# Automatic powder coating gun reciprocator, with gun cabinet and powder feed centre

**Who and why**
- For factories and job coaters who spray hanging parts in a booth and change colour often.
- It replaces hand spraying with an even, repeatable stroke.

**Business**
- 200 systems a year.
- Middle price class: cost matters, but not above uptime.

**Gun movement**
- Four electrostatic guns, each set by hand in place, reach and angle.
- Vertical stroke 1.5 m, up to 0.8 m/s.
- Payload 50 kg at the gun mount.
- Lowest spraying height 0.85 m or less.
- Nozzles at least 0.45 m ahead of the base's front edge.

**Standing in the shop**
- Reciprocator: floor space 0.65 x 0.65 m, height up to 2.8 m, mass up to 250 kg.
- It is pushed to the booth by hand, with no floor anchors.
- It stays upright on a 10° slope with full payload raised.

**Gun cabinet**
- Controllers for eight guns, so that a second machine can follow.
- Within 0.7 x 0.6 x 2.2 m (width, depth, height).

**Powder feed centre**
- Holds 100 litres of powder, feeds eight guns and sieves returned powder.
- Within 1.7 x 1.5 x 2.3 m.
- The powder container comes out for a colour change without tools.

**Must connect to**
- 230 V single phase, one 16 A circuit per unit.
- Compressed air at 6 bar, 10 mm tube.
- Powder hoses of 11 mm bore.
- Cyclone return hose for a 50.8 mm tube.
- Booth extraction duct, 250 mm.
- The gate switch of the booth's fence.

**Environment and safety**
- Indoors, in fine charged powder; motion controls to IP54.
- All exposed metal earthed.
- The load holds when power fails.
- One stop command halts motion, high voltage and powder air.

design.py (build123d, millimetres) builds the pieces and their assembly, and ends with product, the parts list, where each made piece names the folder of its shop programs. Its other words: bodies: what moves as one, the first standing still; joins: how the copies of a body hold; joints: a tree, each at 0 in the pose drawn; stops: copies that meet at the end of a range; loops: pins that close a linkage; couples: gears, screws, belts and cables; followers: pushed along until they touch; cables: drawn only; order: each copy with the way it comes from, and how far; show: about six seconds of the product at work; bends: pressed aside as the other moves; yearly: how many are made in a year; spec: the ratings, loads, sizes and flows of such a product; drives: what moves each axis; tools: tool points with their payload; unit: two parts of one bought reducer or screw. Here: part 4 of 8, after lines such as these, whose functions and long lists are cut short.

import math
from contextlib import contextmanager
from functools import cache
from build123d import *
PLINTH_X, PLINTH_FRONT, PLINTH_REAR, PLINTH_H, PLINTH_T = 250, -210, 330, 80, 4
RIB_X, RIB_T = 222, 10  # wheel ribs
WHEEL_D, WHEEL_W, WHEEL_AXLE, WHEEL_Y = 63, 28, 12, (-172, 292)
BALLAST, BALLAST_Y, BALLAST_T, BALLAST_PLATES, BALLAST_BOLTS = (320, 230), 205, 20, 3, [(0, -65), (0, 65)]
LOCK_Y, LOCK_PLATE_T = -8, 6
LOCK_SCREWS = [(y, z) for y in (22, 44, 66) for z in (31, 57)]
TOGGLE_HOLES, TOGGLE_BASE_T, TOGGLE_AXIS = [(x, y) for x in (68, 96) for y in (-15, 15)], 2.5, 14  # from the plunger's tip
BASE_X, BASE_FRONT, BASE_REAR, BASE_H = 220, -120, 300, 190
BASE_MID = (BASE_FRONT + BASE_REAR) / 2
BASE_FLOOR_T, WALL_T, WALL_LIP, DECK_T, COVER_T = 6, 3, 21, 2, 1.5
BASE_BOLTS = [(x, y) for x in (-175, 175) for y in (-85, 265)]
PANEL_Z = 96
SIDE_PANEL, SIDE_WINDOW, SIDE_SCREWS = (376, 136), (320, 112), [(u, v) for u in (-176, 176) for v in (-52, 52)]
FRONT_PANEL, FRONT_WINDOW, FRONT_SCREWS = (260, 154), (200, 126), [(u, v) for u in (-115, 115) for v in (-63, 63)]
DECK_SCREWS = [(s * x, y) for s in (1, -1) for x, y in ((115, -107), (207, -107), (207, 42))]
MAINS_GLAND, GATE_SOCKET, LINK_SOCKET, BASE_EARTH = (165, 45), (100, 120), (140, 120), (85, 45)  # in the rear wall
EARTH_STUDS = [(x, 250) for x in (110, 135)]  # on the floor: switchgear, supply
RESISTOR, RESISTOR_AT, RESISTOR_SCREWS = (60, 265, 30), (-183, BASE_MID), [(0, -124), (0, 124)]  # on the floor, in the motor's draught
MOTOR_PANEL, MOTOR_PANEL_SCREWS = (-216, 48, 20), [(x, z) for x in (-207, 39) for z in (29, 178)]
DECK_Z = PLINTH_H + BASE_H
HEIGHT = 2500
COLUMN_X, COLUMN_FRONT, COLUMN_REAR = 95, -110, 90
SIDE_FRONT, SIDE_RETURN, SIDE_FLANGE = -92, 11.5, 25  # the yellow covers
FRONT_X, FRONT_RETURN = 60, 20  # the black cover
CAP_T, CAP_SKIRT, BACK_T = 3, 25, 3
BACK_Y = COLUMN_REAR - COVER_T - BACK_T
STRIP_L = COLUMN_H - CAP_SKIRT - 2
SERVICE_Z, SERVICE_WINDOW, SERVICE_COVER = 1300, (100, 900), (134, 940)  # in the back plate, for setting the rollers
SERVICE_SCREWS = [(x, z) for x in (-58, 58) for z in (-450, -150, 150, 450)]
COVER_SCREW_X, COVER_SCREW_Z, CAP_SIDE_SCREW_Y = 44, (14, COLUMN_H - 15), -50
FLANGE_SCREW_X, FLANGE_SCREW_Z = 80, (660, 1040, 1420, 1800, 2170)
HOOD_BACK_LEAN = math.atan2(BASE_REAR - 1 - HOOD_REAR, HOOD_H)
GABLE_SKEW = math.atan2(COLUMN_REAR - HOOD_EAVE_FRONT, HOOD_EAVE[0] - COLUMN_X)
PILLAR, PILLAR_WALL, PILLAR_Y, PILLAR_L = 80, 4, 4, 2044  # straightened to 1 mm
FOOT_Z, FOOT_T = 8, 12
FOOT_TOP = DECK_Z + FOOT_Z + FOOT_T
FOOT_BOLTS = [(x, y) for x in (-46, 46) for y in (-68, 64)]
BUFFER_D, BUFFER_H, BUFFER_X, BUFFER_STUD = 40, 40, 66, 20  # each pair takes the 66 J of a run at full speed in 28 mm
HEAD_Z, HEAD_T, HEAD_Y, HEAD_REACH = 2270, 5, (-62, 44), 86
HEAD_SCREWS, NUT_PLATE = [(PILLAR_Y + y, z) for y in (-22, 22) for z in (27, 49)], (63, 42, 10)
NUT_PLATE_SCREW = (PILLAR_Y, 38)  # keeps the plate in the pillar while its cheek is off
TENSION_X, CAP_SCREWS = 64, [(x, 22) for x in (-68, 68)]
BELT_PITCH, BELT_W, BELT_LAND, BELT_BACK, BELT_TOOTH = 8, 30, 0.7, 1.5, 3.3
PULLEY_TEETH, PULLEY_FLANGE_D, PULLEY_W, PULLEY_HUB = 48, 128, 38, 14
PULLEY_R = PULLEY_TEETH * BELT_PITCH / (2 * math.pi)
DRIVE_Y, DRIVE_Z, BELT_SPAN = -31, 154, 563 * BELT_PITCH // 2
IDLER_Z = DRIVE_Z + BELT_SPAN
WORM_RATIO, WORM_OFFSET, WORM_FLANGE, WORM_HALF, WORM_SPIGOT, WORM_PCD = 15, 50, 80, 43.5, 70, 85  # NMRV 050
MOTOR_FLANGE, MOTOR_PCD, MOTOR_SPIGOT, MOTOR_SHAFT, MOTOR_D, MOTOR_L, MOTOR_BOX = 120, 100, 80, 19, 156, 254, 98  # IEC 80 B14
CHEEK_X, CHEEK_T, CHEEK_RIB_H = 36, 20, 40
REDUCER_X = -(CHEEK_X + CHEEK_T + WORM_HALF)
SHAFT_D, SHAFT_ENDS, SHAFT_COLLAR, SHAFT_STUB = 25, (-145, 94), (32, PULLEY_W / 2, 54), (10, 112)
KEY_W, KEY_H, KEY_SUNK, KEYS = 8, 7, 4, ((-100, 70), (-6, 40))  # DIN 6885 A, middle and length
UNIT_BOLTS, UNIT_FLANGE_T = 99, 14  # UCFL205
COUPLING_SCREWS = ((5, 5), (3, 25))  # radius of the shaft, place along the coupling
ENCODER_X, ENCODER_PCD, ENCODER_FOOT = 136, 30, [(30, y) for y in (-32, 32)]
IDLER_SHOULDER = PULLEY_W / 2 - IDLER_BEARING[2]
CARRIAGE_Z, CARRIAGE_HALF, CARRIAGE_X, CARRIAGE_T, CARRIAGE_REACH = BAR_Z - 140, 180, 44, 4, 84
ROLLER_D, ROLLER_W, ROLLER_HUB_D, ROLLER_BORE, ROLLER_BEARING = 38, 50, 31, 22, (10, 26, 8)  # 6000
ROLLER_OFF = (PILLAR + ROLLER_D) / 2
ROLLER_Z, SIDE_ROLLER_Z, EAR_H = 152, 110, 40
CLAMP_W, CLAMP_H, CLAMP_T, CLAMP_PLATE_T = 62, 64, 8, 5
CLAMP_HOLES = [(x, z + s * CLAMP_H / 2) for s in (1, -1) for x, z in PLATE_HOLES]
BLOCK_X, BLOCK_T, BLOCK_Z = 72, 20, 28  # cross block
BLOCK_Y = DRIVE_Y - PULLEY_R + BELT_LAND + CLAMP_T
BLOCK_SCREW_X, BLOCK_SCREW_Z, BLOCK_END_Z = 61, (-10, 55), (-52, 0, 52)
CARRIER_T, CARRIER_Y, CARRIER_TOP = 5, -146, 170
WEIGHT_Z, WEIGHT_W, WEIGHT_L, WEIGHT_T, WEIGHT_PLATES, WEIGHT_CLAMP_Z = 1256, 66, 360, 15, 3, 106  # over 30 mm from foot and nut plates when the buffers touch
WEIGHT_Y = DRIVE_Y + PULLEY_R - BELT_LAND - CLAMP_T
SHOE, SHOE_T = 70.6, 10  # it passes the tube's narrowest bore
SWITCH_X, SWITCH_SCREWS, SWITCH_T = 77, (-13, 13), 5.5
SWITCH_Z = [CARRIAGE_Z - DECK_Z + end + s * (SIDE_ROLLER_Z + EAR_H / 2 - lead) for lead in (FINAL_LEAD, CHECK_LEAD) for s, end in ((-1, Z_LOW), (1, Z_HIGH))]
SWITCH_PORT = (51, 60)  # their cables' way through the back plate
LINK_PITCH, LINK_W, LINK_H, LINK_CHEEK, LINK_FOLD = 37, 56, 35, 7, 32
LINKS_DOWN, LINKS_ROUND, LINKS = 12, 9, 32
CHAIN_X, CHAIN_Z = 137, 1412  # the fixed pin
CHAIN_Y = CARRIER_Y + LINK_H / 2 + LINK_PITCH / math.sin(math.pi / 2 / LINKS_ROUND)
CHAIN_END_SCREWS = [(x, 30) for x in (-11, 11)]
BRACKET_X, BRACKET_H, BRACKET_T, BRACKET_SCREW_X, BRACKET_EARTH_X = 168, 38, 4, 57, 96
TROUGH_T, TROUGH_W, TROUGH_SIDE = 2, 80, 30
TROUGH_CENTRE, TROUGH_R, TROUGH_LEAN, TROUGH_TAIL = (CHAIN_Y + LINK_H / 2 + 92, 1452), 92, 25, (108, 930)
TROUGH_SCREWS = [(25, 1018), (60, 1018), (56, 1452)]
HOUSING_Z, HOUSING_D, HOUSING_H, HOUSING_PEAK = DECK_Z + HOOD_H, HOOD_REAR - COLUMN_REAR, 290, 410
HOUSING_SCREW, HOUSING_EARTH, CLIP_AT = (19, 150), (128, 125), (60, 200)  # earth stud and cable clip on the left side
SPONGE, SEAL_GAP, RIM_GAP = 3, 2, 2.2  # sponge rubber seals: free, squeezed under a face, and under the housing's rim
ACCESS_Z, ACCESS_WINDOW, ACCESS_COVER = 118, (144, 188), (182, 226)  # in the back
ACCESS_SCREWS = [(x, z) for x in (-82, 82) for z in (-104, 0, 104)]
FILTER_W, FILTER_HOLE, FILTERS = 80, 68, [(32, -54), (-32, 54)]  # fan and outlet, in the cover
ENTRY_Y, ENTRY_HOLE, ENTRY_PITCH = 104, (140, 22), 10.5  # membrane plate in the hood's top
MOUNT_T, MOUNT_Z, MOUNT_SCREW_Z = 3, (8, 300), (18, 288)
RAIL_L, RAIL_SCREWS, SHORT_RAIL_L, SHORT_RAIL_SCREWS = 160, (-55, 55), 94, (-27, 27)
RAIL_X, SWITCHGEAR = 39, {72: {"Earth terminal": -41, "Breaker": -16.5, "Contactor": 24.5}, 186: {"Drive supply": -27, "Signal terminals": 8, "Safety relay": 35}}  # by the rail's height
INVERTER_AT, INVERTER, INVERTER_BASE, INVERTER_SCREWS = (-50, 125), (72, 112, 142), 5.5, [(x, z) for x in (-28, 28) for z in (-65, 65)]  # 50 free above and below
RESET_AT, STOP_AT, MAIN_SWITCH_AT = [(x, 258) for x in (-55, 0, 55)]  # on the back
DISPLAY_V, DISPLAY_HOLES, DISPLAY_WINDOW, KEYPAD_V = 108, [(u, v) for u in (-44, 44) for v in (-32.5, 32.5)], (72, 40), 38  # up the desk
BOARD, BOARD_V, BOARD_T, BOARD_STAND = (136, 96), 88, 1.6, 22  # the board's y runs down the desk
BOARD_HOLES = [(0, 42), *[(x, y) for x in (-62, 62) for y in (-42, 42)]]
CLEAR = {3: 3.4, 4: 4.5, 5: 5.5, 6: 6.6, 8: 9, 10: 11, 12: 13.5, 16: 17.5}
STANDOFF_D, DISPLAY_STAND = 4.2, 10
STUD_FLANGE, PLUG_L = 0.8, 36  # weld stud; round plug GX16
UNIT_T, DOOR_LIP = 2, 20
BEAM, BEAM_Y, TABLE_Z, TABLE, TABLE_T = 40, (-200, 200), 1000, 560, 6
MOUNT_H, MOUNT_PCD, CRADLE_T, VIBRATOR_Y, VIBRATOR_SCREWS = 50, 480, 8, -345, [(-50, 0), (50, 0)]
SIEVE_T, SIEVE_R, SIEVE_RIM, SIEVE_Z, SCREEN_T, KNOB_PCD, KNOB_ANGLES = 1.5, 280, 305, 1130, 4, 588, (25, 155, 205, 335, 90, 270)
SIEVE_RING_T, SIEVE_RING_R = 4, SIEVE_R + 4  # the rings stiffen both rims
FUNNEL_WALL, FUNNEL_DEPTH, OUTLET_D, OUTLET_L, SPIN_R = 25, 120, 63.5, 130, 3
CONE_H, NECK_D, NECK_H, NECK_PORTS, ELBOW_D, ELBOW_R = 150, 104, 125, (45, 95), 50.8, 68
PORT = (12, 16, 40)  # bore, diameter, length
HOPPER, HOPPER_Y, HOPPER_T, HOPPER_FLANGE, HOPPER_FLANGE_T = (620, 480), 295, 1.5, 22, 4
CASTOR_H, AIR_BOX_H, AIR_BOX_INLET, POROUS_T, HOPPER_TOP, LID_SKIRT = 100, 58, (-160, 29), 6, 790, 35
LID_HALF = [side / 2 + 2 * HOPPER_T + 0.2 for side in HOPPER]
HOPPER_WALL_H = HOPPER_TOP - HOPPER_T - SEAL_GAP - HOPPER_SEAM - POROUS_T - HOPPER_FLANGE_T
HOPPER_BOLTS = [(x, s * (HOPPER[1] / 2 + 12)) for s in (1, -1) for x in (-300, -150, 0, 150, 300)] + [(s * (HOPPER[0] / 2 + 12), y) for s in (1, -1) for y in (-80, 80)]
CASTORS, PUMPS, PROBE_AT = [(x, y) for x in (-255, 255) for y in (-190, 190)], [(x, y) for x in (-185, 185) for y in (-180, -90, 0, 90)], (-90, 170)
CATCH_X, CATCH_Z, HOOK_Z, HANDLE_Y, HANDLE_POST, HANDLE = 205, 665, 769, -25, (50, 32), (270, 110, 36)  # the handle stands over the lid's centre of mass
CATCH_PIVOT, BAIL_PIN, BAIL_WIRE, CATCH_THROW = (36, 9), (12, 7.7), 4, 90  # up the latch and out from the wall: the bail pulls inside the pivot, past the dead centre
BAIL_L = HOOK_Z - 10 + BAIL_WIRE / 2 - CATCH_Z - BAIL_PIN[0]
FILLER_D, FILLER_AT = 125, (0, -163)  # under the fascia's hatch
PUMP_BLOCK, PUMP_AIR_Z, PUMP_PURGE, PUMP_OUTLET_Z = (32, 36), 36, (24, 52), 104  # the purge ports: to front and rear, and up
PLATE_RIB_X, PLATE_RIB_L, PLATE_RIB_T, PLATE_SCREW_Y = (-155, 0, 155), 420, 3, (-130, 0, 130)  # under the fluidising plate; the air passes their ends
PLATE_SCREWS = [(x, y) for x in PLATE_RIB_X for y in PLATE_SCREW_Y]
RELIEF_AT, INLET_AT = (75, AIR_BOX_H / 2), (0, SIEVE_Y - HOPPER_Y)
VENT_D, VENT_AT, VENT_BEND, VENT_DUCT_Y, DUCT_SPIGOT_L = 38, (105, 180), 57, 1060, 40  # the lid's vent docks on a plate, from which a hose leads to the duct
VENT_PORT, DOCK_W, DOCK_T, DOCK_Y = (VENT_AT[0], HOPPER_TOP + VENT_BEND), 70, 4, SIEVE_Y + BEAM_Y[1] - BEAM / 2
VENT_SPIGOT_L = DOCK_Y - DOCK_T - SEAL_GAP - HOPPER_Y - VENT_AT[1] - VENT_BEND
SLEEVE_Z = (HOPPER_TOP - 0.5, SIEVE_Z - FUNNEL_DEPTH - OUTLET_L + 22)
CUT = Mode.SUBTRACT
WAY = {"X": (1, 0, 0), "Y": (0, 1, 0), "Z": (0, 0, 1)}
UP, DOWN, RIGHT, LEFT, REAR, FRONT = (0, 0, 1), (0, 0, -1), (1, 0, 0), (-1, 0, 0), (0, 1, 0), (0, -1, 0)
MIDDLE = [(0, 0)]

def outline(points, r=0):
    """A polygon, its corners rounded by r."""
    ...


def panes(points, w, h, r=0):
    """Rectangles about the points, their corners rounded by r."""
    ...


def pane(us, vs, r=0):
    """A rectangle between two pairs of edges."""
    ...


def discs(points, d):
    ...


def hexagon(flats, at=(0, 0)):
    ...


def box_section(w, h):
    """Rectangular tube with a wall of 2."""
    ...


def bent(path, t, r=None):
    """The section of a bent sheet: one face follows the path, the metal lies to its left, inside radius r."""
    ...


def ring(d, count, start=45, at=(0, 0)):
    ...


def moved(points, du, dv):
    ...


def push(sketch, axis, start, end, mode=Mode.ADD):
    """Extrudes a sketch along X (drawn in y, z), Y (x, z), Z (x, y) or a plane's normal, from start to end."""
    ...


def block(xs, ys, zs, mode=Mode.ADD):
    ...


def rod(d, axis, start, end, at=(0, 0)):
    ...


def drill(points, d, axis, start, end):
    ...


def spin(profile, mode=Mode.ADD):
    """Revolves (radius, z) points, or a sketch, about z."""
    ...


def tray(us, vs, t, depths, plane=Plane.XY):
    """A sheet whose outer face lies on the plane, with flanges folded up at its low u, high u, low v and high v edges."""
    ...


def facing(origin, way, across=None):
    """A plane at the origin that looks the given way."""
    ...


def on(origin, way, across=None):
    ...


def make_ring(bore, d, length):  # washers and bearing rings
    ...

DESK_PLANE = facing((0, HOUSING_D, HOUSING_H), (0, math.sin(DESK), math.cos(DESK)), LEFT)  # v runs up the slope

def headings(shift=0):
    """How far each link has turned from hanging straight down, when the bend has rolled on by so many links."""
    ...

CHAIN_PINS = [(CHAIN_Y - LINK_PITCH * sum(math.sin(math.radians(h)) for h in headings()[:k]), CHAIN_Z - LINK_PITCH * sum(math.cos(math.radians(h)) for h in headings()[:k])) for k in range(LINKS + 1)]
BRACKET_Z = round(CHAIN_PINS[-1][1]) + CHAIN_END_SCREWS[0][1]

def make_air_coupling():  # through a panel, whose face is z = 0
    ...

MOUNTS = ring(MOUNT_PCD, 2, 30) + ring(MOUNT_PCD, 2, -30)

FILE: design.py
def make_sieve_mount():
    with BuildPart() as mount:
        spin([(4, 0), (20, 0), (20, 4), (17, MOUNT_H / 2), (20, MOUNT_H - 4), (20, MOUNT_H), (4, MOUNT_H), (4, MOUNT_H + 8), (0, MOUNT_H + 8), (0, 12), (4, 12)])
    return mount.part


FUNNEL_PATH = [(SIEVE_RIM, 0), (SIEVE_R, 0), (SIEVE_R, -FUNNEL_WALL), (OUTLET_D / 2 + 12, -FUNNEL_DEPTH), (OUTLET_D / 2 - SIEVE_T, -FUNNEL_DEPTH)]
CONE_PATH = [(NECK_D / 2 - 12, CONE_H), (NECK_D / 2 + 6, CONE_H), (SIEVE_R, 0), (SIEVE_RIM, 0)]
KNOBS = [(KNOB_PCD / 2 * math.cos(math.radians(a)), KNOB_PCD / 2 * math.sin(math.radians(a))) for a in KNOB_ANGLES]


def make_funnel():
    with BuildPart() as funnel:
        spin(bent(FUNNEL_PATH, SIEVE_T, SPIN_R))
        drill(KNOBS, CLEAR[8], "Z", -SIEVE_T, 0)
    return funnel.part


def sieve_ring(t, hole):
    with BuildPart() as rim:
        spin(pane((SIEVE_RING_R, SIEVE_RIM), (0, t)))
        drill(KNOBS, hole, "Z", 0, t)
    return rim.part


def make_funnel_ring():  # tapped for the knobs
    return sieve_ring(SIEVE_RING_T, 6)


def make_cone_ring():
    return sieve_ring(SIEVE_RING_T, CLEAR[8])


def make_sieve_gasket():
    return sieve_ring(SPONGE, CLEAR[8])


def make_cradle():  # the funnel sits in its bore
    (r0, z0), (r1, z1) = FUNNEL_PATH[2:4]
    slope = math.atan2(z0 - z1, r0 - r1)
    bore = r1 + (TABLE_Z + MOUNT_H + CRADLE_T - SIEVE_Z - z1) / math.tan(slope) + SIEVE_T / math.sin(slope)
    with BuildPart() as cradle:
        rod(MOUNT_PCD + 50, "Z", 0, CRADLE_T)
        push(pane((-70, 70), (VIBRATOR_Y - 30, 0), 10), "Z", 0, CRADLE_T)
        drill(MIDDLE, round(2 * bore, 1), "Z", 0, CRADLE_T)
        drill(MOUNTS, 8, "Z", 0, CRADLE_T)
        drill(moved(VIBRATOR_SCREWS, 0, VIBRATOR_Y), 6, "Z", 0, CRADLE_T)
    return cradle.part


def make_outlet():
    return make_ring(OUTLET_D - 2 * SIEVE_T, OUTLET_D, OUTLET_L)


def make_vibrator():
    with BuildPart() as motor:
        push(panes(MIDDLE, 124, 50, 5), "Z", 0, 6)
        rod(62, "X", -38, 38, (0, 34))
        drill(VIBRATOR_SCREWS, CLEAR[6], "Z", 0, 6)
    return motor.part


def make_sieve_screen():
    with BuildPart() as screen:
        spin([(0, 0), (SIEVE_RIM, 0), (SIEVE_RIM, SCREEN_T), (SIEVE_R - 4, SCREEN_T), (SIEVE_R - 4, 0.5), (0, 0.5)])
        drill(KNOBS, CLEAR[8], "Z", 0, SCREEN_T)
    return screen.part


def make_sieve_cone():
    with BuildPart() as cone:
        spin(bent(CONE_PATH, SIEVE_T, SPIN_R))
        drill(KNOBS, CLEAR[8], "Z", 0, SIEVE_T)
    return cone.part


def make_sieve_neck():
    with BuildPart() as neck:
        spin(pane((NECK_D / 2 - 2, NECK_D / 2), (0, NECK_H)))
        drill([(0, z) for z in NECK_PORTS], PORT[0], "X", -NECK_D, NECK_D)
    return neck.part


def make_neck_lid():
    return make_ring(ELBOW_D - 2 * SIEVE_T, NECK_D, UNIT_T)


def make_neck_port():
    return make_ring(*PORT)


def make_port_cap():  # shuts a port that has no hose; z = 0 is the port's end
    r = PORT[1] / 2
    with BuildPart() as cap:
        spin([(0, 0), (r - 0.2, 0), (r - 0.2, -16), (r + 1.5, -16), (r + 1.5, 1.5), (0, 1.5)])
    return cap.part


def make_elbow(d, bend):  # it rises from z = 0 and turns toward -x
    with BuildPart() as elbow:
        revolve(discs(MIDDLE, d) - discs(MIDDLE, d - 2 * SIEVE_T), Axis((-bend, 0, 0), FRONT), 90)
    return elbow.part


def make_sleeve():  # a bellows on the sieve's outlet; its round foot rides up on the hopper's lid, and presses on it
    r = OUTLET_D / 2 - 0.25
    folds = [(r + 5, 8), (r, 20), (r + 8, 34), (r, 48), (r + 8, 62), (r, 76), (r, SLEEVE_Z[1] - SLEEVE_Z[0])]
    with BuildPart() as sleeve:
        spin(outline([*moved(folds, 2, 0), *folds[::-1]]) + discs([(r + 7, 6)], 12))
    return sleeve.part


def make_star_knob(neck):
    with BuildPart() as knob:
        spin([(0, -25), (3, -25), (3, 0), (7, 0), (7, neck), (0, neck)])
        push(discs(MIDDLE, 46) - discs(ring(54, 6), 16), "Z", neck, neck + 18)
    return knob.part


# ================================================================ Feed centre: hopper
def make_air_box():
    with BuildPart() as box:
        tray((-HOPPER[0] / 2, HOPPER[0] / 2), (-HOPPER[1] / 2, HOPPER[1] / 2), HOPPER_T, (AIR_BOX_H,) * 4)
        drill(CASTORS, CLEAR[10], "Z", 0, HOPPER_T)
        drill([AIR_BOX_INLET], 16.2, "X", HOPPER[0] / 2 - HOPPER_T, HOPPER[0] / 2)  # fluidising air
        drill([RELIEF_AT], 16.2, "Y", HOPPER[1] / 2 - HOPPER_T, HOPPER[1] / 2)
    return box.part


def make_plate_rib():  # z = 0 is the plate's underside
    with BuildPart() as rib:
        push(bent([(18, HOPPER_T - AIR_BOX_H - HOPPER_FLANGE_T), (18, 0), (-10, 0)], PLATE_RIB_T), "Y", -PLATE_RIB_L / 2, PLATE_RIB_L / 2)
        drill([(0, y) for y in PLATE_SCREW_Y], 5, "Z", -PLATE_RIB_T, 0)
    return rib.part


def make_air_restrictor():  # its orifice passes 10 m3/h at 6 bar
    with BuildPart() as restrictor:
        add(make_air_coupling())
        spin(pane((0.8, 5), (-14, -11)))
    return restrictor.part


def make_relief_valve():
    with BuildPart() as valve:
        spin([(5, -14), (8, -14), (8, 6), (11, 6), (11, 24), (0, 24), (0, 4), (5, 4)])
        push(hexagon(19), "Z", 0, 6)
    return valve.part


def make_hose_plug():  # along x, as it lies on the floor
    with BuildPart() as plug:
        push(hexagon(17), "X", 0, 22)
        rod(10, "X", 22, 44)
        drill(MIDDLE, 7, "X", 0, 44)
    return plug.part


def hopper_rim(t):
    push(panes(MIDDLE, HOPPER[0] + 2 * HOPPER_FLANGE, HOPPER[1] + 2 * HOPPER_FLANGE, 10), "Z", 0, t)
    drill(HOPPER_BOLTS, CLEAR[6], "Z", 0, t)


def make_hopper_flange():
    with BuildPart() as flange:
        hopper_rim(HOPPER_FLANGE_T)
        push(panes(MIDDLE, HOPPER[0] - 8, HOPPER[1] - 8, 4), "Z", 0, HOPPER_FLANGE_T, CUT)
    return flange.part


def make_fluidising_plate():
    with BuildPart() as plate:
        hopper_rim(POROUS_T)
        drill(PLATE_SCREWS, CLEAR[8], "Z", 0, POROUS_T)
    return plate.part


def make_hopper_half():
    x, y = HOPPER[0] / 2, HOPPER[1] / 2
    with BuildPart() as half:
        push(bent([(-x, 0), (-x, -y), (x, -y), (x, 0)], HOPPER_T), "Z", 0, HOPPER_WALL_H)
    return half.part


def make_hopper_lid():
    x, y = LID_HALF
    with BuildPart() as lid:
        tray((-x, x), (-y, y), HOPPER_T, (LID_SKIRT,) * 4, facing((0, 0, 0), DOWN))
        drill(PUMPS + [PROBE_AT], 20.2, "Z", -HOPPER_T, 0)
        drill([INLET_AT], OUTLET_D, "Z", -HOPPER_T, 0)
        drill([FILLER_AT], FILLER_D, "Z", -HOPPER_T, 0)
        drill([VENT_AT], VENT_D - 2 * HOPPER_T, "Z", -HOPPER_T, 0)
    return lid.part


def make_lid_gasket():
    with BuildPart() as gasket:
        push(panes(MIDDLE, *HOPPER) - panes(MIDDLE, HOPPER[0] - 20, HOPPER[1] - 20), "Z", -SPONGE, 0)
    return gasket.part


def make_filler_plug():  # its knob lies sunk; the lid's face is z = 0
    r = FILLER_D / 2
    with BuildPart() as plug:
        spin([(0, -18), (r - 2, -18), (r + 0.2, -2), (r + 0.2, 0), (r + 6, 0), (r + 5, 3), (r - 3, 3), (r - 5, -15), (9, -15), (9, -4), (15, -1), (15, 3), (0, 3)])
    return plug.part


def make_vent_spigot():
    return make_ring(VENT_D - 2 * HOPPER_T, VENT_D, VENT_SPIGOT_L)


def make_vent_dock():  # it hangs from the sieve's rear beam
    with BuildPart() as dock:
        push(pane((-DOCK_W / 2, DOCK_W / 2), (-DOCK_W / 2, TABLE_Z - TABLE_T - 10 - VENT_PORT[1]), 6), "Z", 0, DOCK_T)
        drill(MIDDLE, VENT_D - 2 * HOPPER_T, "Z", 0, DOCK_T)
    return dock.part


def make_handle_post():
    side, h = HANDLE_POST
    with BuildPart() as post:
        push(box_section(side, side), "Z", 0, h)
    return post.part


def make_lid_handle():
    length, w, h = HANDLE
    with BuildPart() as handle:
        push(bent([(-w / 2, h), (-w / 2, 0), (w / 2, 0), (w / 2, h)], UNIT_T), "X", -length / 2, length / 2)
        drill(MIDDLE, 6, "Z", 0, UNIT_T)  # vents the post
    return handle.part


def make_powder_pump():
    """Injector with its suction tube. Conveying and dosing air enter at its sides, and the powder leaves by the barb toward +x."""
    (w, d), (reach, purge_z), outlet = PUMP_BLOCK, PUMP_PURGE, (0, PUMP_OUTLET_Z)
    with BuildPart() as pump:
        spin([(0, -500), (8, -500), (8, -12), (10, -12), (10, 0), (17, 0), (17, 20), (14, 24), (14, 72), (16, 74), (16, 86), (11, 88), (11, 92), (0, 92)])
        push(panes([(0, 47)], w, 46, 3), "Y", -d / 2, d / 2)
        rod(15, "Y", -reach, reach, (0, purge_z))
        push(panes([outlet], 26, 26, 5), "X", -15, 9)
        push(hexagon(22, outlet), "X", 9, 19)  # union nut
        barb = [(19, 0), (19, 5.5), *[p for x in (27, 35, 43) for p in ((x, 5.5), (x, 6.8))], (51, 5.3), (51, 0)]  # for a powder hose of 11 bore
        revolve(Plane.XZ * outline(moved(barb, *outlet)), Axis((0, *outlet), RIGHT))
        drill(MIDDLE, 12, "Z", -500, PUMP_OUTLET_Z + 5)
        drill([outlet], 9, "X", 0, 51)
        drill([(0, PUMP_AIR_Z)], 3, "X", -w / 2, w / 2)
        drill([(0, purge_z)], 3, "Y", -reach, reach)
        for s in (1, -1):
            drill([(0, PUMP_AIR_Z)], 10, "X", s * (w / 2 - 8), s * w / 2)
            drill([(0, purge_z)], 8, "Y", s * (reach - 12), s * reach)
    return pump.part

def make_pump_nipple():  # a swivelling elbow; it screws into z = 0, and takes its tube from +y
    with BuildPart() as nipple:
        rod(10, "Z", -6, 9)
        push(hexagon(14), "Z", 0, 3)
        for d, start, end in ((12, -7, 24), (10, 24, 27), (13, 27, 30)):
            rod(d, "Y", start, end, (0, 9.5))
        drill([(0, 9.5)], 8, "Y", -4, 30)
        drill(MIDDLE, 5, "Z", -6, 9)
    return nipple.part


def make_blanking_plug():
    with BuildPart() as plug:
        spin([(0, -11), (3.5, -11), (4, -10), (4, 0), (6, 0), (6, 4), (0, 4)])
    return plug.part


def make_level_probe():
    with BuildPart() as probe:
        spin([(0, -260), (6, -260), (6, -12), (10, -12), (10, 0), (17, 0), (17, 40), (0, 40)])
    return probe.part


def make_hopper_catch():
    """Draw latch: its base lies on z = 0, and the bail reaches toward +y."""
    y, z = CATCH_PIVOT
    with BuildPart() as base:
        push(pane((-17, 17), (y - 14, y + 10), 5) + pane((-8, 8), (0, y), 3), "Z", 0, 2)
        push(pane((y - 4.5, y + 4.5), (0, z)) + discs([CATCH_PIVOT], 9), "X", -5, 5)
        rod(4, "X", -7, 7, CATCH_PIVOT)
    return base.part


def make_catch_lever():  # it lies on the base when shut, and stands on its end when open
    y, z = CATCH_PIVOT
    with BuildPart() as lever:
        push(outline([(-22, 8), (0, 8), (4, 2), (22, 2), (y + 3, 4), (y + z - 2, z), (y + z - 2, 15.5), (6, 15.5), (-22, 10.5)]), "X", -7, 7)
        rod(26, "Z", 8, 10.5, (0, -32))
        block((-5.1, 5.1), (18, y + z), (0, 14), CUT)
        drill([CATCH_PIVOT, BAIL_PIN], BAIL_WIRE + 0.1, "X", -7, 7)
    return lever.part


def make_catch_bail():
    y, z = BAIL_PIN
    with BuildPart() as bail:
        sweep(Plane.YZ * discs([BAIL_PIN], BAIL_WIRE), Pos(0, 0, z) * pane((-11, 11), (y, y + BAIL_L), 3.8).wire())
    return bail.part


def make_catch_hook():
    with BuildPart() as hook:
        push(outline([(12, 0), (12, 2), (-10, 2), (-10, 7), (-4, 7), (-4, 9), (-12, 9), (-12, 0)]), "X", -7, 7)
    return hook.part


def make_castor_fork():  # it hangs from z = 0 and trails toward -y
    with BuildPart() as fork:
        spin([(0, -16), (27, -16), (29, -8), (26, 0), (5, 0), (5, 14), (0, 14)])
        for s in (1, -1):
            push(outline([(22, -14), (-26, -14), (-40, -66), (-28, -74), (-16, -66)]), "X", s * 15, s * 17.5)
        rod(8, "X", -20, 20, (-28, 37.5 - CASTOR_H))
        push(outline([(-20, -12), (-72, -19), (-72, -22), (-20, -15)]), "X", -12, 12)  # brake pedal
    return fork.part


def make_castor_wheel():
    with BuildPart() as wheel:
        rod(75, "X", -14.8, 14.8, (-28, 37.5 - CASTOR_H))
        fillet(wheel.edges().filter_by(GeomType.CIRCLE), 6)
        drill([(-28, 37.5 - CASTOR_H)], 8.1, "X", -15, 15)
    return wheel.part


# ================================================================ Where the copies stand, in the order in which they are fitted
AT, BODIES, JOINS, JOINTS, STOPS, LOOPS, FOLLOWERS, ORDER = {}, {"frame": []}, [], [], [], [], [], []
BENCH, SITE = [ORDER], [Location()]  # the steps being written, and the place of the unit being built


def xyz(v):
    return [round(c, 4) + 0.0 for c in Vector(v)]


def turned(way, place):
    return xyz((place * Pos(way)).position - place.position)


def stand(name, places, body="frame"):
    """Sets copies of a piece, and gives their names."""
    first = len(AT.setdefault(name, [])) + 1
    AT[name] += [SITE[-1] * place for place in (places if isinstance(places, list) else [places])]
    copies = [f"{name}-{k}" for k in range(first, len(AT[name]) + 1)]
    BODIES.setdefault(body, []).extend(copies)
    return copies


def step(copies, way, travel=60):
    """The copies come from the given way, along a path of several moves, or are formed in place."""
    if isinstance(way, str):
        BENCH[-1].append({"put": copies, "in_place": way})
    elif isinstance(way, list):
        BENCH[-1].append({"put": copies, "path": [turned(move, SITE[-1]) for move in way]})
    else:
        BENCH[-1].append({"put": copies, "from": turned(way, SITE[-1]), "travel": travel})


def put(name, places, way=None, travel=60, body="frame", to=None, by="weld"):
    """Sets copies and fits them, along their own z if no way is given; they are joined to the copies under "to"."""
    places = places if isinstance(places, list) else [places]
    copies, ways = stand(name, places, body), [way or tuple(turned(UP, place)) for place in places]
    for one in [] if not ways else [way] if way else dict.fromkeys(ways):
        step([copy for copy, other in zip(copies, ways) if other == one], one, travel)
    JOINS.extend([copy, other, by] for copy in copies for other in to or [])
    return copies


def put_unit(parts, place, way=None, travel=60, to=None, by="weld"):
    """The parts of one bought unit go in together: each is a name, or a name and its body."""
    copies = [stand(*((part, place) if isinstance(part, str) else (part[0], place, part[1])))[0] for part in parts]
    step(copies, way or tuple(turned(UP, place)), travel)
    JOINS.extend([copies[0], other, by] for other in to or [])
    return copies


def screw(name, points, plane, lift=0, body="frame"):
    """Screws, nuts or washers at points of a plane, so far above it."""
    return put(name, [plane * Pos(u, v, lift) for u, v in points], travel=20 + (int(name.split("x")[-1]) if name.split("x")[-1].isdigit() else 0), body=body)


def across(name, points, axis, face, sign, body="frame"):
    """The same, on a face that looks along the axis (sign 1) or against it; the points are as for push()."""
    spots = [{"X": (face, u, v), "Y": (u, face, v), "Z": (u, v, face)}[axis] for u, v in points]
    return put(name, [on(spot, tuple(sign * c for c in WAY[axis])) for spot in spots], travel=20 + (int(name.split("x")[-1]) if name.split("x")[-1].isdigit() else 0), body=body)


def behind(place, t):
    return place * Pos(0, 0, -t) * Rot(180, 0, 0)


def fit_in_panel(parts, places, t, nut, body="frame"):
    """Fittings that go through a panel from the front and take a nut from behind."""
    for place in places:
        put_unit([(part, body) for part in parts], place)
    put(nut, [behind(place, t) for place in places], travel=30, body=body)


@contextmanager
def aside(name, way, travel=60):
    """What is fitted inside this block is built on the bench, and then goes in as one."""
    BENCH.append([])
    yield
    ORDER.append({"group": name, "steps": BENCH.pop()})
    step(["@" + name], way, travel)


def hinge(name, parent, at, axis, **words):
    JOINTS.append({"name": name, "type": "hinge", "on": parent, "moves": name, "at": xyz(at), "axis": xyz(axis), **words})


def slide(name, parent, at, axis, travel, **words):
    JOINTS.append({"name": name, "type": "slide", "on": parent, "moves": name, "at": xyz(at), "axis": xyz(axis), "range": [0, travel], **words})


def sited(place, point, way):
    """A point and a way of a piece at this place, as they lie in the product."""
    return (SITE[-1] * place * Pos(point)).position, turned(way, SITE[-1] * place)


def put_bearing(size, place, shaft, wheel, seat):
    """A ball bearing on z = 0, pressed into its seat from above."""
    return put_unit([(f"Outer ring {size}", wheel), (f"Inner ring {size}", shaft)], place, travel=80, to=seat, by="press")


def weld_studs(places, to, body="frame"):
    """Earth studs, which are masked for coating."""
    put("Weld stud", places, travel=20, body=body, to=to)


def put_lugs(places, body="frame"):
    put("Earth lug", [place * Pos(0, 0, STUD_FLANGE) for place in places], travel=20, body=body)
    put("Nut M5", [place * Pos(0, 0, STUD_FLANGE + 1) for place in places], travel=20, body=body)


SIDES = ((1, RIGHT), (-1, LEFT))

# ---------------------------------------------------------------- Plinth and base box
plinth = put("Plinth", Pos(), UP)
put("Wheel rib", [Pos(RIB_X, 0, 0), Pos(-RIB_X - RIB_T, 0, 0)], DOWN, 80, to=plinth)  # stitch welds, MIG
put("Lock plate", Pos(PLINTH_X, 0, 0), RIGHT)
for y, z in sorted(LOCK_SCREWS, key=lambda at: -at[1]):  # the upper row first, while a spanner reaches its nuts from below
    across("Cap screw M6x16", [(y, z)], "X", PLINTH_X + LOCK_PLATE_T, 1)
    put("Nut M6", on((PLINTH_X - PLINTH_T, y, z), LEFT), [(-7, 0, 0), (0, 0, -80)])
for k, (s, y) in enumerate((s, y) for s in (1, -1) for y in WHEEL_Y):
    hub = on((s * RIB_X, y, WHEEL_D / 2), (-s, 0, 0))
    put("Wheel", hub * Pos(0, 0, 1), body=f"wheel {k + 1}")
    put("Wheel axle", hub)
    hinge(f"wheel {k + 1}", "frame", hub.position, RIGHT)

FLOOR_Z = PLINTH_H + BASE_FLOOR_T
BASE_STUD = on((BASE_EARTH[0], BASE_REAR, PLINTH_H + BASE_EARTH[1]), REAR, LEFT)
GATE, LINK = [on((x, BASE_REAR, PLINTH_H + z), REAR) for x, z in (GATE_SOCKET, LINK_SOCKET)]
with aside("base box", UP):  # MIG welded in a jig
    floor = put("Base floor", Pos(0, 0, PLINTH_H), UP)
    cheeks = put("Reducer cheek", Pos(-CHEEK_X - CHEEK_T, 0, FLOOR_Z), UP, to=floor) + put("Bearing cheek", Pos(CHEEK_X, 0, FLOOR_Z), UP, to=floor)
    walls = put("Base side", Pos(0, 0, PLINTH_H), RIGHT, to=floor) + put("Base side", Pos(0, 2 * BASE_MID, PLINTH_H) * Rot(0, 0, 180), LEFT, to=floor)
    put("Base front", Pos(0, 0, PLINTH_H), FRONT, to=floor + walls)
    rear = put("Base rear", Pos(0, BASE_REAR, PLINTH_H), REAR, to=floor + walls)
    weld_studs(BASE_STUD, rear)
across("Cap screw M8x20", BASE_BOLTS, "Z", FLOOR_Z, 1)
across("Nut M8", BASE_BOLTS, "Z", PLINTH_H - PLINTH_T, -1)
across("Cap screw M8x80", moved(BALLAST_BOLTS, 0, BALLAST_Y), "Z", FLOOR_Z, 1)
for k in range(BALLAST_PLATES):
    put("Ballast plate", Pos(0, BALLAST_Y, PLINTH_H - PLINTH_T - k * BALLAST_T), DOWN, 80)
across("Nut M8", moved(BALLAST_BOLTS, 0, BALLAST_Y), "Z", PLINTH_H - PLINTH_T - BALLAST_PLATES * BALLAST_T, -1)
put("Earth lug", [Pos(x, y, FLOOR_Z) * Rot(0, 0, -90) for x, y in EARTH_STUDS], UP)
across("Button screw M5x6", EARTH_STUDS, "Z", FLOOR_Z + 1, 1)
fit_in_panel(["Cable gland"], [on((MAINS_GLAND[0], BASE_REAR, PLINTH_H + MAINS_GLAND[1]), REAR)], WALL_T, "Lock nut M20")
fit_in_panel(["Control socket"], [GATE, LINK], WALL_T, "Socket nut")
put("Control plug", [GATE, LINK])
put_lugs([BASE_STUD])

# ---------------------------------------------------------------- Drive
AXIS = (DRIVE_Y, DRIVE_Z)
WORM_AT = Vector(REDUCER_X, DRIVE_Y, DRIVE_Z + WORM_OFFSET)
motor = on(WORM_AT + Vector(0, WORM_FLANGE, 0), FRONT, DOWN)
with aside("gearmotor", [(-18, 0, 0), (0, 0, 300)]):
    step(stand("Reducer housing", Pos(REDUCER_X, *AXIS)) + stand("Worm", Pos(WORM_AT), "rotor") + stand("Worm wheel", Pos(REDUCER_X, *AXIS), "pulley"), UP)
    put_unit(["Motor housing", "Motor cowl", ("Motor shaft", "rotor")], motor, REAR)
    for u, v in ring(MOTOR_PCD, 4):
        put("Bolt M6x16", motor * Pos(u, v, 8), [(0, -17, 0), (2 * v, 0, 0)])
across("Cap screw M8x30", ring(WORM_PCD, 4, at=AXIS), "X", -CHEEK_X, 1)
put("Braking resistor", Pos(*RESISTOR_AT, FLOOR_Z), [(-3, 0, 0), (0, 0, 35), (-90, 0, 0)])  # through the side window
for u, v in moved(RESISTOR_SCREWS, *RESISTOR_AT):
    put("Button screw M5x6", Pos(u, v, FLOOR_Z + 2), UP, 28)
put("Drive pulley", Pos(0, *AXIS), UP, 200, "pulley")
with aside("drive shaft", RIGHT, 380):
    put("Drive shaft", on((0, *AXIS), RIGHT), body="pulley")
    for middle, length in KEYS:
        put(f"Key 8x7x{length}", Pos(middle, DRIVE_Y, DRIVE_Z + SHAFT_D / 2 - KEY_SUNK), body="pulley")
across("Set screw M6x10", [(-PULLEY_W / 2 - PULLEY_HUB / 2, DRIVE_Z)], "Y", DRIVE_Y - SHAFT_D / 2 - 10, -1, "pulley")
unit = on((CHEEK_X + CHEEK_T, *AXIS), RIGHT)
put_unit(["Bearing housing", ("Bearing insert", "pulley")], unit, travel=70)
screw("Washer M12", ring(UNIT_BOLTS, 2, 0), unit, UNIT_FLANGE_T)
screw("Bolt M12x35", ring(UNIT_BOLTS, 2, 0), unit, UNIT_FLANGE_T + 2.5)
across("Set screw M6x6", [(CHEEK_X + CHEEK_T + 31.5, DRIVE_Y)], "Z", DRIVE_Z + SHAFT_D / 2 + 6, 1, "pulley")
put("Coupling", on((SHAFT_STUB[1] - 12, *AXIS), RIGHT), [(20, 0, 0), (0, 0, 200)], body="pulley")
with aside("encoder", [(15, 0, 0), (0, 0, 240)]):
    put("Encoder bracket", Pos(ENCODER_X, DRIVE_Y, FLOOR_Z), UP)
    encoder = on((ENCODER_X + 3, *AXIS), RIGHT)
    put_unit([("Encoder shaft", "pulley"), "Encoder"], encoder)
    screw("Cap screw M3x8", [(u, -v) for u, v in ring(ENCODER_PCD, 3, 90)], behind(encoder, 3))
across("Cap screw M5x8", moved(ENCODER_FOOT, ENCODER_X, DRIVE_Y), "Z", FLOOR_Z + 3, 1)
for r, z in COUPLING_SCREWS:
    across("Set screw M4x8", [(SHAFT_STUB[1] - 12 + z, DRIVE_Y)], "Z", DRIVE_Z + r + 8, 1, "pulley")
hinge("pulley", "frame", (0, *AXIS), RIGHT)
hinge("rotor", "frame", WORM_AT, REAR)

# ---------------------------------------------------------------- Pillar, counterweight and carriage
with aside("pillar", UP):  # fillet welded all round, MIG
    foot = put("Pillar foot", Pos(0, 0, DECK_Z + FOOT_Z), UP)
    put("Pillar", Pos(0, PILLAR_Y, FOOT_TOP), UP, to=foot)
across("Bolt M12x30", FOOT_BOLTS, "Z", FOOT_TOP, 1)
BUFFER = ["Buffer stud", "Buffer rubber"]
for s in (1, -1):
    put_unit(BUFFER, Pos(s * BUFFER_X, PILLAR_Y, FOOT_TOP))

with aside("counterweight", UP, PILLAR_L):
    for k in range(WEIGHT_PLATES):
        put("Weight plate", Pos(0, WEIGHT_Y - (k + 0.5) * WEIGHT_T, WEIGHT_Z), FRONT, body="weight")
    across("Cap screw M6x60", moved(CLAMP_HOLES, 0, WEIGHT_Z + WEIGHT_CLAMP_Z), "Y", WEIGHT_Y - WEIGHT_PLATES * WEIGHT_T, -1, "weight")
    put("Belt clamp", on((0, WEIGHT_Y + CLAMP_T, WEIGHT_Z + WEIGHT_CLAMP_Z), REAR), body="weight")
    for s in (1, -1):
        put("Tapped belt plate", on((0, DRIVE_Y + PULLEY_R + BELT_BACK, WEIGHT_Z + WEIGHT_CLAMP_Z + s * CLAMP_H / 2), REAR), body="weight")
        put("Weight shoe", Pos(0, PILLAR_Y, WEIGHT_Z + s * (WEIGHT_L + SHOE_T) / 2), (0, 0, s), body="weight")
        for name, lift in (("Washer M6", 0), ("Cap screw M6x20", 1.6)):
            across(name, [(0, WEIGHT_Y - k * WEIGHT_T) for k in (0.5, WEIGHT_PLATES - 0.5)], "Z", WEIGHT_Z + s * (WEIGHT_L / 2 + SHOE_T + lift), s, "weight")

CARRIAGE = Pos(0, PILLAR_Y, CARRIAGE_Z)
FACE_ROLLERS = [CARRIAGE * on((0, y, z), RIGHT) for y in (-ROLLER_OFF, ROLLER_OFF) for z in (-ROLLER_Z, ROLLER_Z)]
SIDE_ROLLERS = [CARRIAGE * on((x, 0, z), REAR) for x in (-ROLLER_OFF, ROLLER_OFF) for z in (-SIDE_ROLLER_Z, SIDE_ROLLER_Z)]


def put_roller(k, place, way):
    name, seat = f"roller {k}", ROLLER_W / 2 - ROLLER_BEARING[2]
    with aside(name, way, 120):
        hub = put("Roller hub", place, body=name)
        put("Roller tyre", place, "poured", body=name, to=hub, by="overmould")
        put_bearing(6000, place * Pos(0, 0, seat), "carriage", name, hub)
        put("Roller sleeve", behind(place, -seat), body="carriage")
        put_bearing(6000, behind(place, seat), "carriage", name, hub)
    hinge(name, "carriage", place.position, turned(UP, place))


with aside("carriage", UP, PILLAR_L):
    put("Carriage cheek", CARRIAGE, UP, body="carriage")
    put("Roller axle", [place * Pos(0, 0, CARRIAGE_X + CARRIAGE_T) for place in FACE_ROLLERS], travel=130, body="carriage")
    put("Roller spacer", [behind(place, -CARRIAGE_X) for place in FACE_ROLLERS], travel=120, body="carriage")
    for k, place in enumerate(FACE_ROLLERS, 1):
        put_roller(k, place, LEFT)
    put("Roller spacer", [behind(place, ROLLER_W / 2) for place in FACE_ROLLERS], body="carriage")
    put("Carriage cheek", CARRIAGE * Rot(0, 180, 0), LEFT, body="carriage")
    put("Lock nut M10", [behind(place, CARRIAGE_X + CARRIAGE_T) for place in FACE_ROLLERS], travel=30, body="carriage")
    for k, place in enumerate(SIDE_ROLLERS, 5):
        out = RIGHT if place.position.X > 0 else LEFT
        put("Roller spacer", [behind(place, -CARRIAGE_X), behind(place, ROLLER_W / 2)], out, body="carriage")
        put_roller(k, place, out)
    put("Roller axle", [place * Pos(0, 0, CARRIAGE_X + CARRIAGE_T) for place in SIDE_ROLLERS], travel=130, body="carriage")
    put("Lock nut M10", [behind(place, CARRIAGE_X + CARRIAGE_T) for place in SIDE_ROLLERS], travel=30, body="carriage")
    put("Cross block", Pos(0, BLOCK_Y, CARRIAGE_Z + BLOCK_Z), FRONT, body="carriage")
    across("Cap screw M8x20", [(s * BLOCK_SCREW_X, CARRIAGE_Z + z) for s in (1, -1) for z in BLOCK_SCREW_Z], "Y", BLOCK_Y + BLOCK_T + CARRIAGE_T, 1, "carriage")

# ---------------------------------------------------------------- Head and belt
IDLER = on((0, DRIVE_Y, IDLER_Z), RIGHT)


def put_head_cheek(name, s):
    with aside(name.lower(), (s, 0, 0)):
        put(name, Pos(0, 0, HEAD_Z), UP)
        put_unit(BUFFER, on((s * BUFFER_X, PILLAR_Y, HEAD_Z), DOWN))
        across("Nut M8", [(s * BUFFER_X, PILLAR_Y)], "Z", HEAD_Z + HEAD_T, 1)
    across("Cap screw M8x20", moved(HEAD_SCREWS, 0, HEAD_Z), "X", s * (PILLAR / 2 + HEAD_T), s)


for s in (1, -1):
    put("Nut plate", Pos(s * (PILLAR / 2 - PILLAR_WALL - NUT_PLATE[2] / 2), 0, HEAD_Z), UP)
    across("Button screw M5x12", moved([NUT_PLATE_SCREW], 0, HEAD_Z), "X", s * PILLAR / 2, s)
put_head_cheek("Right head cheek", 1)
with aside("idler", LEFT, 120):
    idler = put("Idler pulley", Pos(0, DRIVE_Y, IDLER_Z), UP, body="idler")
    put_bearing(6002, IDLER * Pos(0, 0, IDLER_SHOULDER), "frame", "idler", idler)
    put("Idler axle", IDLER, LEFT, 120)
    put_bearing(6002, behind(IDLER, IDLER_SHOULDER), "frame", "idler", idler)
    put("Idler spacer", [IDLER * Pos(0, 0, PULLEY_W / 2), behind(IDLER, PULLEY_W / 2)], travel=80)
put_head_cheek("Left head cheek", -1)
across("Cap screw M8x100", [(s * TENSION_X, DRIVE_Y) for s in (1, -1)], "Z", HEIGHT - CAP_T, 1)
hinge("idler", "frame", IDLER.position, RIGHT)

ends = on((0, BLOCK_Y - CLAMP_T, CARRIAGE_Z + BLOCK_Z), FRONT)
put("Belt clamp", ends, body="carriage")
put("Belt", Pos(0, *AXIS), "threaded")  # the counterweight's clamp is screwed on its middle before the weight goes into the pillar
put("Belt plate", [ends * Pos(0, s * CLAMP_H / 2, BELT_LAND + BELT_BACK) for s in (1, -1)], body="carriage")
screw("Button screw M6x30", CLAMP_HOLES, ends, BELT_LAND + BELT_BACK + CLAMP_PLATE_T, "carriage")

# ---------------------------------------------------------------- Covers
# Clinch nuts and standoffs, here and below, are pressed into the bare sheet before it is coated
COVER_SCREWS = [(s * COVER_SCREW_X, DECK_Z + z) for s in (1, -1) for z in COVER_SCREW_Z]
STRIP_Z = DECK_Z + (STRIP_L + 1) / 2
put("Cap", Pos(0, 0, HEIGHT), UP)
across("Button screw M6x8", CAP_SCREWS, "Z", HEIGHT, 1)
with aside("back plate", [(0, 0, 70), (0, 80, 0)]):
    back = put("Back plate", Pos(0, BACK_Y, DECK_Z), UP)
    put("Grommet 14", on((SWITCH_PORT[0], BACK_Y + BACK_T, DECK_Z + SWITCH_PORT[1]), REAR), travel=10, to=back, by="snap")
    for z in SWITCH_Z:
        switch = on((SWITCH_X, BACK_Y, DECK_Z + z), FRONT)
        put("Limit switch", switch)
        screw("Cap screw M4x8", [(0, v) for v in SWITCH_SCREWS], switch, SWITCH_T)
across("Button screw M5x10", COVER_SCREWS, "Y", BACK_Y + BACK_T, 1)
with aside("front cover", FRONT):
    front = put("Front cover", Pos(0, COLUMN_FRONT, DECK_Z), UP)
    for s in (1, -1):
        put("Sealing strip", Pos(s * FRONT_X, COLUMN_FRONT + FRONT_RETURN, STRIP_Z) * Rot(0, 90 - 90 * s, 0), REAR, to=front, by="glue")
across("Button screw M5x10", COVER_SCREWS, "Y", COLUMN_FRONT, -1)
put("Carrier", Pos(0, 0, CARRIAGE_Z), FRONT, 100, "carriage")
for s, way in SIDES:
    across("Cap screw M8x20", [(BLOCK_Y + BLOCK_T / 2, CARRIAGE_Z + BLOCK_Z + z) for z in BLOCK_END_Z], "X", s * (BLOCK_X + CARRIER_T), s, "carriage")
for (s, way), name in zip(SIDES, ("Right cover", "Left cover")):
    with aside(name.lower(), way):
        cover = put(name, Pos(0, 0, DECK_Z), UP)
        put("Clinch nut M6", [on((s * (COLUMN_X - COVER_T), y, z), (-s, 0, 0)) for y, z in TROUGH_SCREWS], travel=20, to=cover, by="press")
        put("Side strip", Pos(s * (COLUMN_X - SIDE_RETURN), SIDE_FRONT, STRIP_Z) * Rot(0, 90 - 90 * s, 0), (-s, 0, 0), to=cover, by="glue")
    across("Button screw M5x6", [(CAP_SIDE_SCREW_Y, DECK_Z + COVER_SCREW_Z[1])], "X", s * COLUMN_X, s)
across("Button screw M5x6", [(s * FLANGE_SCREW_X, DECK_Z + z) for s in (1, -1) for z in FLANGE_SCREW_Z], "Y", COLUMN_REAR, 1)
panel = on((0, BACK_Y + BACK_T, DECK_Z + SERVICE_Z), REAR)
put("Service cover", panel)
screw("Button screw M5x6", SERVICE_SCREWS, panel, COVER_T)
with aside("hood", [(0, 0, 70), (0, 450, 0)]):  # TIG welded, seams ground flush
    deck = put("Deck", [Pos(0, 0, DECK_Z), Pos(0, 0, DECK_Z - DECK_T) * Rot(0, 180, 0)], UP)
    hood = put("Hood", Pos(0, 0, DECK_Z), UP, to=deck)
    put("Hood back", on((0, BASE_REAR - 1, DECK_Z), (0, math.cos(HOOD_BACK_LEAN), math.sin(HOOD_BACK_LEAN)), LEFT), to=deck + hood)
    for s, half in zip((1, -1), deck):
        put("Hood gable", Pos(s * (COLUMN_X + 1.2), COLUMN_REAR + 1.2, DECK_Z) * Rot(0, 0, 90 - s * (90 + math.degrees(GABLE_SKEW))), FRONT, to=[half, *hood])
across("Button screw M5x8", DECK_SCREWS, "Z", DECK_Z, 1)
put("Cable entry", Pos(0, COLUMN_REAR + ENTRY_Y, HOUSING_Z), travel=10, to=hood, by="snap")
for s, way in SIDES:
    panel = on((s * BASE_X, BASE_MID, PLINTH_H + PANEL_Z), way, (0, s, 0))
    put("Side panel", panel)
    screw("Button screw M5x8", SIDE_SCREWS, panel, COVER_T)
panel = on((0, BASE_FRONT, PLINTH_H + PANEL_Z), FRONT)
put("Front panel", panel)
screw("Button screw M5x8", FRONT_SCREWS, panel, COVER_T)
put("Motor panel", Pos(0, BASE_REAR, PLINTH_H), REAR)
across("Button screw M5x8", moved(MOTOR_PANEL_SCREWS, 0, PLINTH_H), "Y", BASE_REAR + COVER_T, 1)
TOGGLE = ["Toggle body", "Toggle lever", "Toggle grip"]
lock = on((PLINTH_X + LOCK_PLATE_T, LOCK_Y, 0), RIGHT, UP)
put_unit(TOGGLE, lock)
screw("Button screw M5x8", TOGGLE_HOLES, lock, TOGGLE_BASE_T)

# ---------------------------------------------------------------- Motion control
HOUSING = Pos(0, COLUMN_REAR, HOUSING_Z)
DESK_AT = HOUSING * DESK_PLANE.location
HOUSING_STUD = HOUSING * on((COVER_T - COLUMN_X, *HOUSING_EARTH), RIGHT, DOWN)
ACCESS = HOUSING * on((0, HOUSING_D + SEAL_GAP, ACCESS_Z), REAR, LEFT)
STOP_BUTTON, SELECTOR = ["Stop bezel", "Stop head"], ["Selector bezel", "Selector knob"]


def on_plate(x, z):
    return HOUSING * on((x, MOUNT_T, z), REAR, LEFT)


def put_earth(place, t, body="frame"):
    """A lug on a stud of its own, through a sheet that is masked there."""
    put("Button screw M5x12", behind(place, t), travel=20, body=body)
    put("Earth lug", place, travel=20, body=body)
    put("Nut M5", place * Pos(0, 0, 1), travel=20, body=body)


def put_rail(place, devices, name="DIN rail", screws=RAIL_SCREWS):
    rail = put(name, place)
    screw("Button screw M4x5", [(u, 0) for u in screws], place, 1)
    for device, u in devices:
        put(device, place * Pos(u, 0, 0), to=rail, by="snap")


put("Housing seal", HOUSING, REAR, 170, to=hood + back, by="glue")
with aside("switchgear", REAR):
    put("Mounting plate", HOUSING, UP)
    put("Inverter", on_plate(*INVERTER_AT))
    screw("Cap screw M4x8", INVERTER_SCREWS, on_plate(*INVERTER_AT), INVERTER_BASE)
    for z, devices in SWITCHGEAR.items():
        put_rail(on_plate(RAIL_X, z), devices.items(), "Short rail", SHORT_RAIL_SCREWS)
across("Button screw M5x8", [(s * FLANGE_SCREW_X, HOUSING_Z + z) for s in (1, -1) for z in MOUNT_SCREW_Z], "Y", COLUMN_REAR + MOUNT_T, 1)
with aside("rear housing", REAR, 170):
    housing = put("Rear housing", HOUSING, UP)
    put("Clinch nut M4", [HOUSING * on((x, HOUSING_D - COVER_T, ACCESS_Z + z), FRONT) for x, z in ACCESS_SCREWS], travel=20, to=housing, by="press")
    under = behind(DESK_AT, 0)  # seen from below, v runs down the slope
    for name, standoff, length, holes, v, t in (("Display", "Standoff M3x10", DISPLAY_STAND, DISPLAY_HOLES, DISPLAY_V, 1.6), ("Control board", "Standoff M3x22", BOARD_STAND, BOARD_HOLES, BOARD_V, BOARD_T)):
        put(standoff, [under * Pos(du, dv - v, 0) for du, dv in holes], tuple(turned(UP, DESK_AT)), 30, to=housing, by="press")
        put(name, under * Pos(0, -v, length) * Rot(180 * (name == "Display"), 0, 0), tuple(turned(UP, under)), 30)
        screw("Cap screw M3x8", moved(holes, 0, -v), under, length + t)
    put("Keypad", DESK_AT * Pos(0, KEYPAD_V, 0), to=housing, by="glue")
    put("Display pane", DESK_AT * Pos(0, DISPLAY_V, 0), to=housing, by="glue")
    put("Cable clip", HOUSING * on((-COLUMN_X, *CLIP_AT), LEFT), to=housing, by="glue")
    put_earth(HOUSING_STUD, COVER_T)
    for parts, (x, z) in ((STOP_BUTTON, STOP_AT), (SELECTOR, MAIN_SWITCH_AT), (["Reset bezel", "Reset button"], RESET_AT)):
        fit_in_panel(parts, [HOUSING * on((x, HOUSING_D, z), REAR)], COVER_T, "Contact block")
for s, way in SIDES:
    across("Button screw M5x6", moved([HOUSING_SCREW], COLUMN_REAR, HOUSING_Z), "X", s * COLUMN_X, s)
with aside("housing cover", REAR):  # last, once the board's plugs and the buttons' wires are in
    cover = put("Housing cover", ACCESS)
    put("Cover gasket", ACCESS, FRONT, to=cover, by="glue")
    for name, at in zip(("Filter fan", "Outlet filter"), FILTERS):
        put(name, ACCESS * Pos(*at, COVER_T), to=cover, by="snap")
screw("Cap screw M4x8", ACCESS_SCREWS, ACCESS, COVER_T)  # on masked seats, they bond the cover

# ---------------------------------------------------------------- Hose troughs and cable chains
put("Chain bracket", on((0, CARRIER_Y, BRACKET_Z), FRONT), body="carriage")
for name, face, sign in (("Cap screw M8x20", CARRIER_Y - BRACKET_T, -1), ("Nut M8", CARRIER_Y + CARRIER_T, 1)):
    across(name, [(s * BRACKET_SCREW_X, BRACKET_Z) for s in (1, -1)], "Y", face, sign, "carriage")
BRACKET_STUDS = [on((s * BRACKET_EARTH_X, CARRIER_Y, BRACKET_Z), REAR, UP) for s in (1, -1)]
for stud in BRACKET_STUDS:
    put_earth(stud, BRACKET_T, "carriage")
HANDS = {1: "right", -1: "left"}
for s, way in SIDES:
    with aside(f"{HANDS[s]} trough", way):  # stitch welded, TIG
        bed = put("Trough floor", Pos(s * CHAIN_X, *TROUGH_CENTRE), UP)
        put("Trough inner side", Pos(s * (CHAIN_X - (TROUGH_W + TROUGH_T) / 2), *TROUGH_CENTRE), (-s, 0, 0), to=bed)
        put("Trough outer side", Pos(s * (CHAIN_X + (TROUGH_W + TROUGH_T) / 2), *TROUGH_CENTRE), way, to=bed)
    across("Button screw M6x8", TROUGH_SCREWS, "X", s * (COLUMN_X + TROUGH_T), s)
    pins, links = [Vector(s * CHAIN_X, *pin) for pin in CHAIN_PINS], [f"{HANDS[s]} link {k + 1}" for k in range(LINKS)]
    put("Chain fixed end", Pos(pins[0]) * Rot(-90, 0, 0), FRONT)
    for link, parent, pin, heading, before in zip(links, ["frame", *links], pins, headings(), [0, *headings()]):
        put("Chain link", Pos(pin) * Rot(-90 - heading, 0, 0), "opened", body=link)  # its cheeks spring over the pins
        hinge(link, parent, pin, LEFT, range=[before - heading - 0.5, before - heading + LINK_FOLD - 1], limp=True)
    LOOPS.append({"between": [links[-1], "carriage"], "at": xyz(pins[-1]), "axis": xyz(RIGHT)})
    put("Chain moving end", Pos(pins[-1]) * Rot(90, 0, 0), "opened", body="carriage")
    fixed, moving = moved(CHAIN_END_SCREWS, s * CHAIN_X, CHAIN_Z), [(s * CHAIN_X + x, BRACKET_Z) for x, _ in CHAIN_END_SCREWS]
    across("Button screw M5x16", fixed, "Y", CHAIN_Y + LINK_H / 2 - 6, -1)
    across("Nut M5", fixed, "Y", CHAIN_Y + LINK_H / 2 + TROUGH_T, 1)
    across("Button screw M5x16", moving, "Y", CARRIER_Y + 6, 1, "carriage")
    across("Nut M5", moving, "Y", CARRIER_Y - BRACKET_T, -1, "carriage")
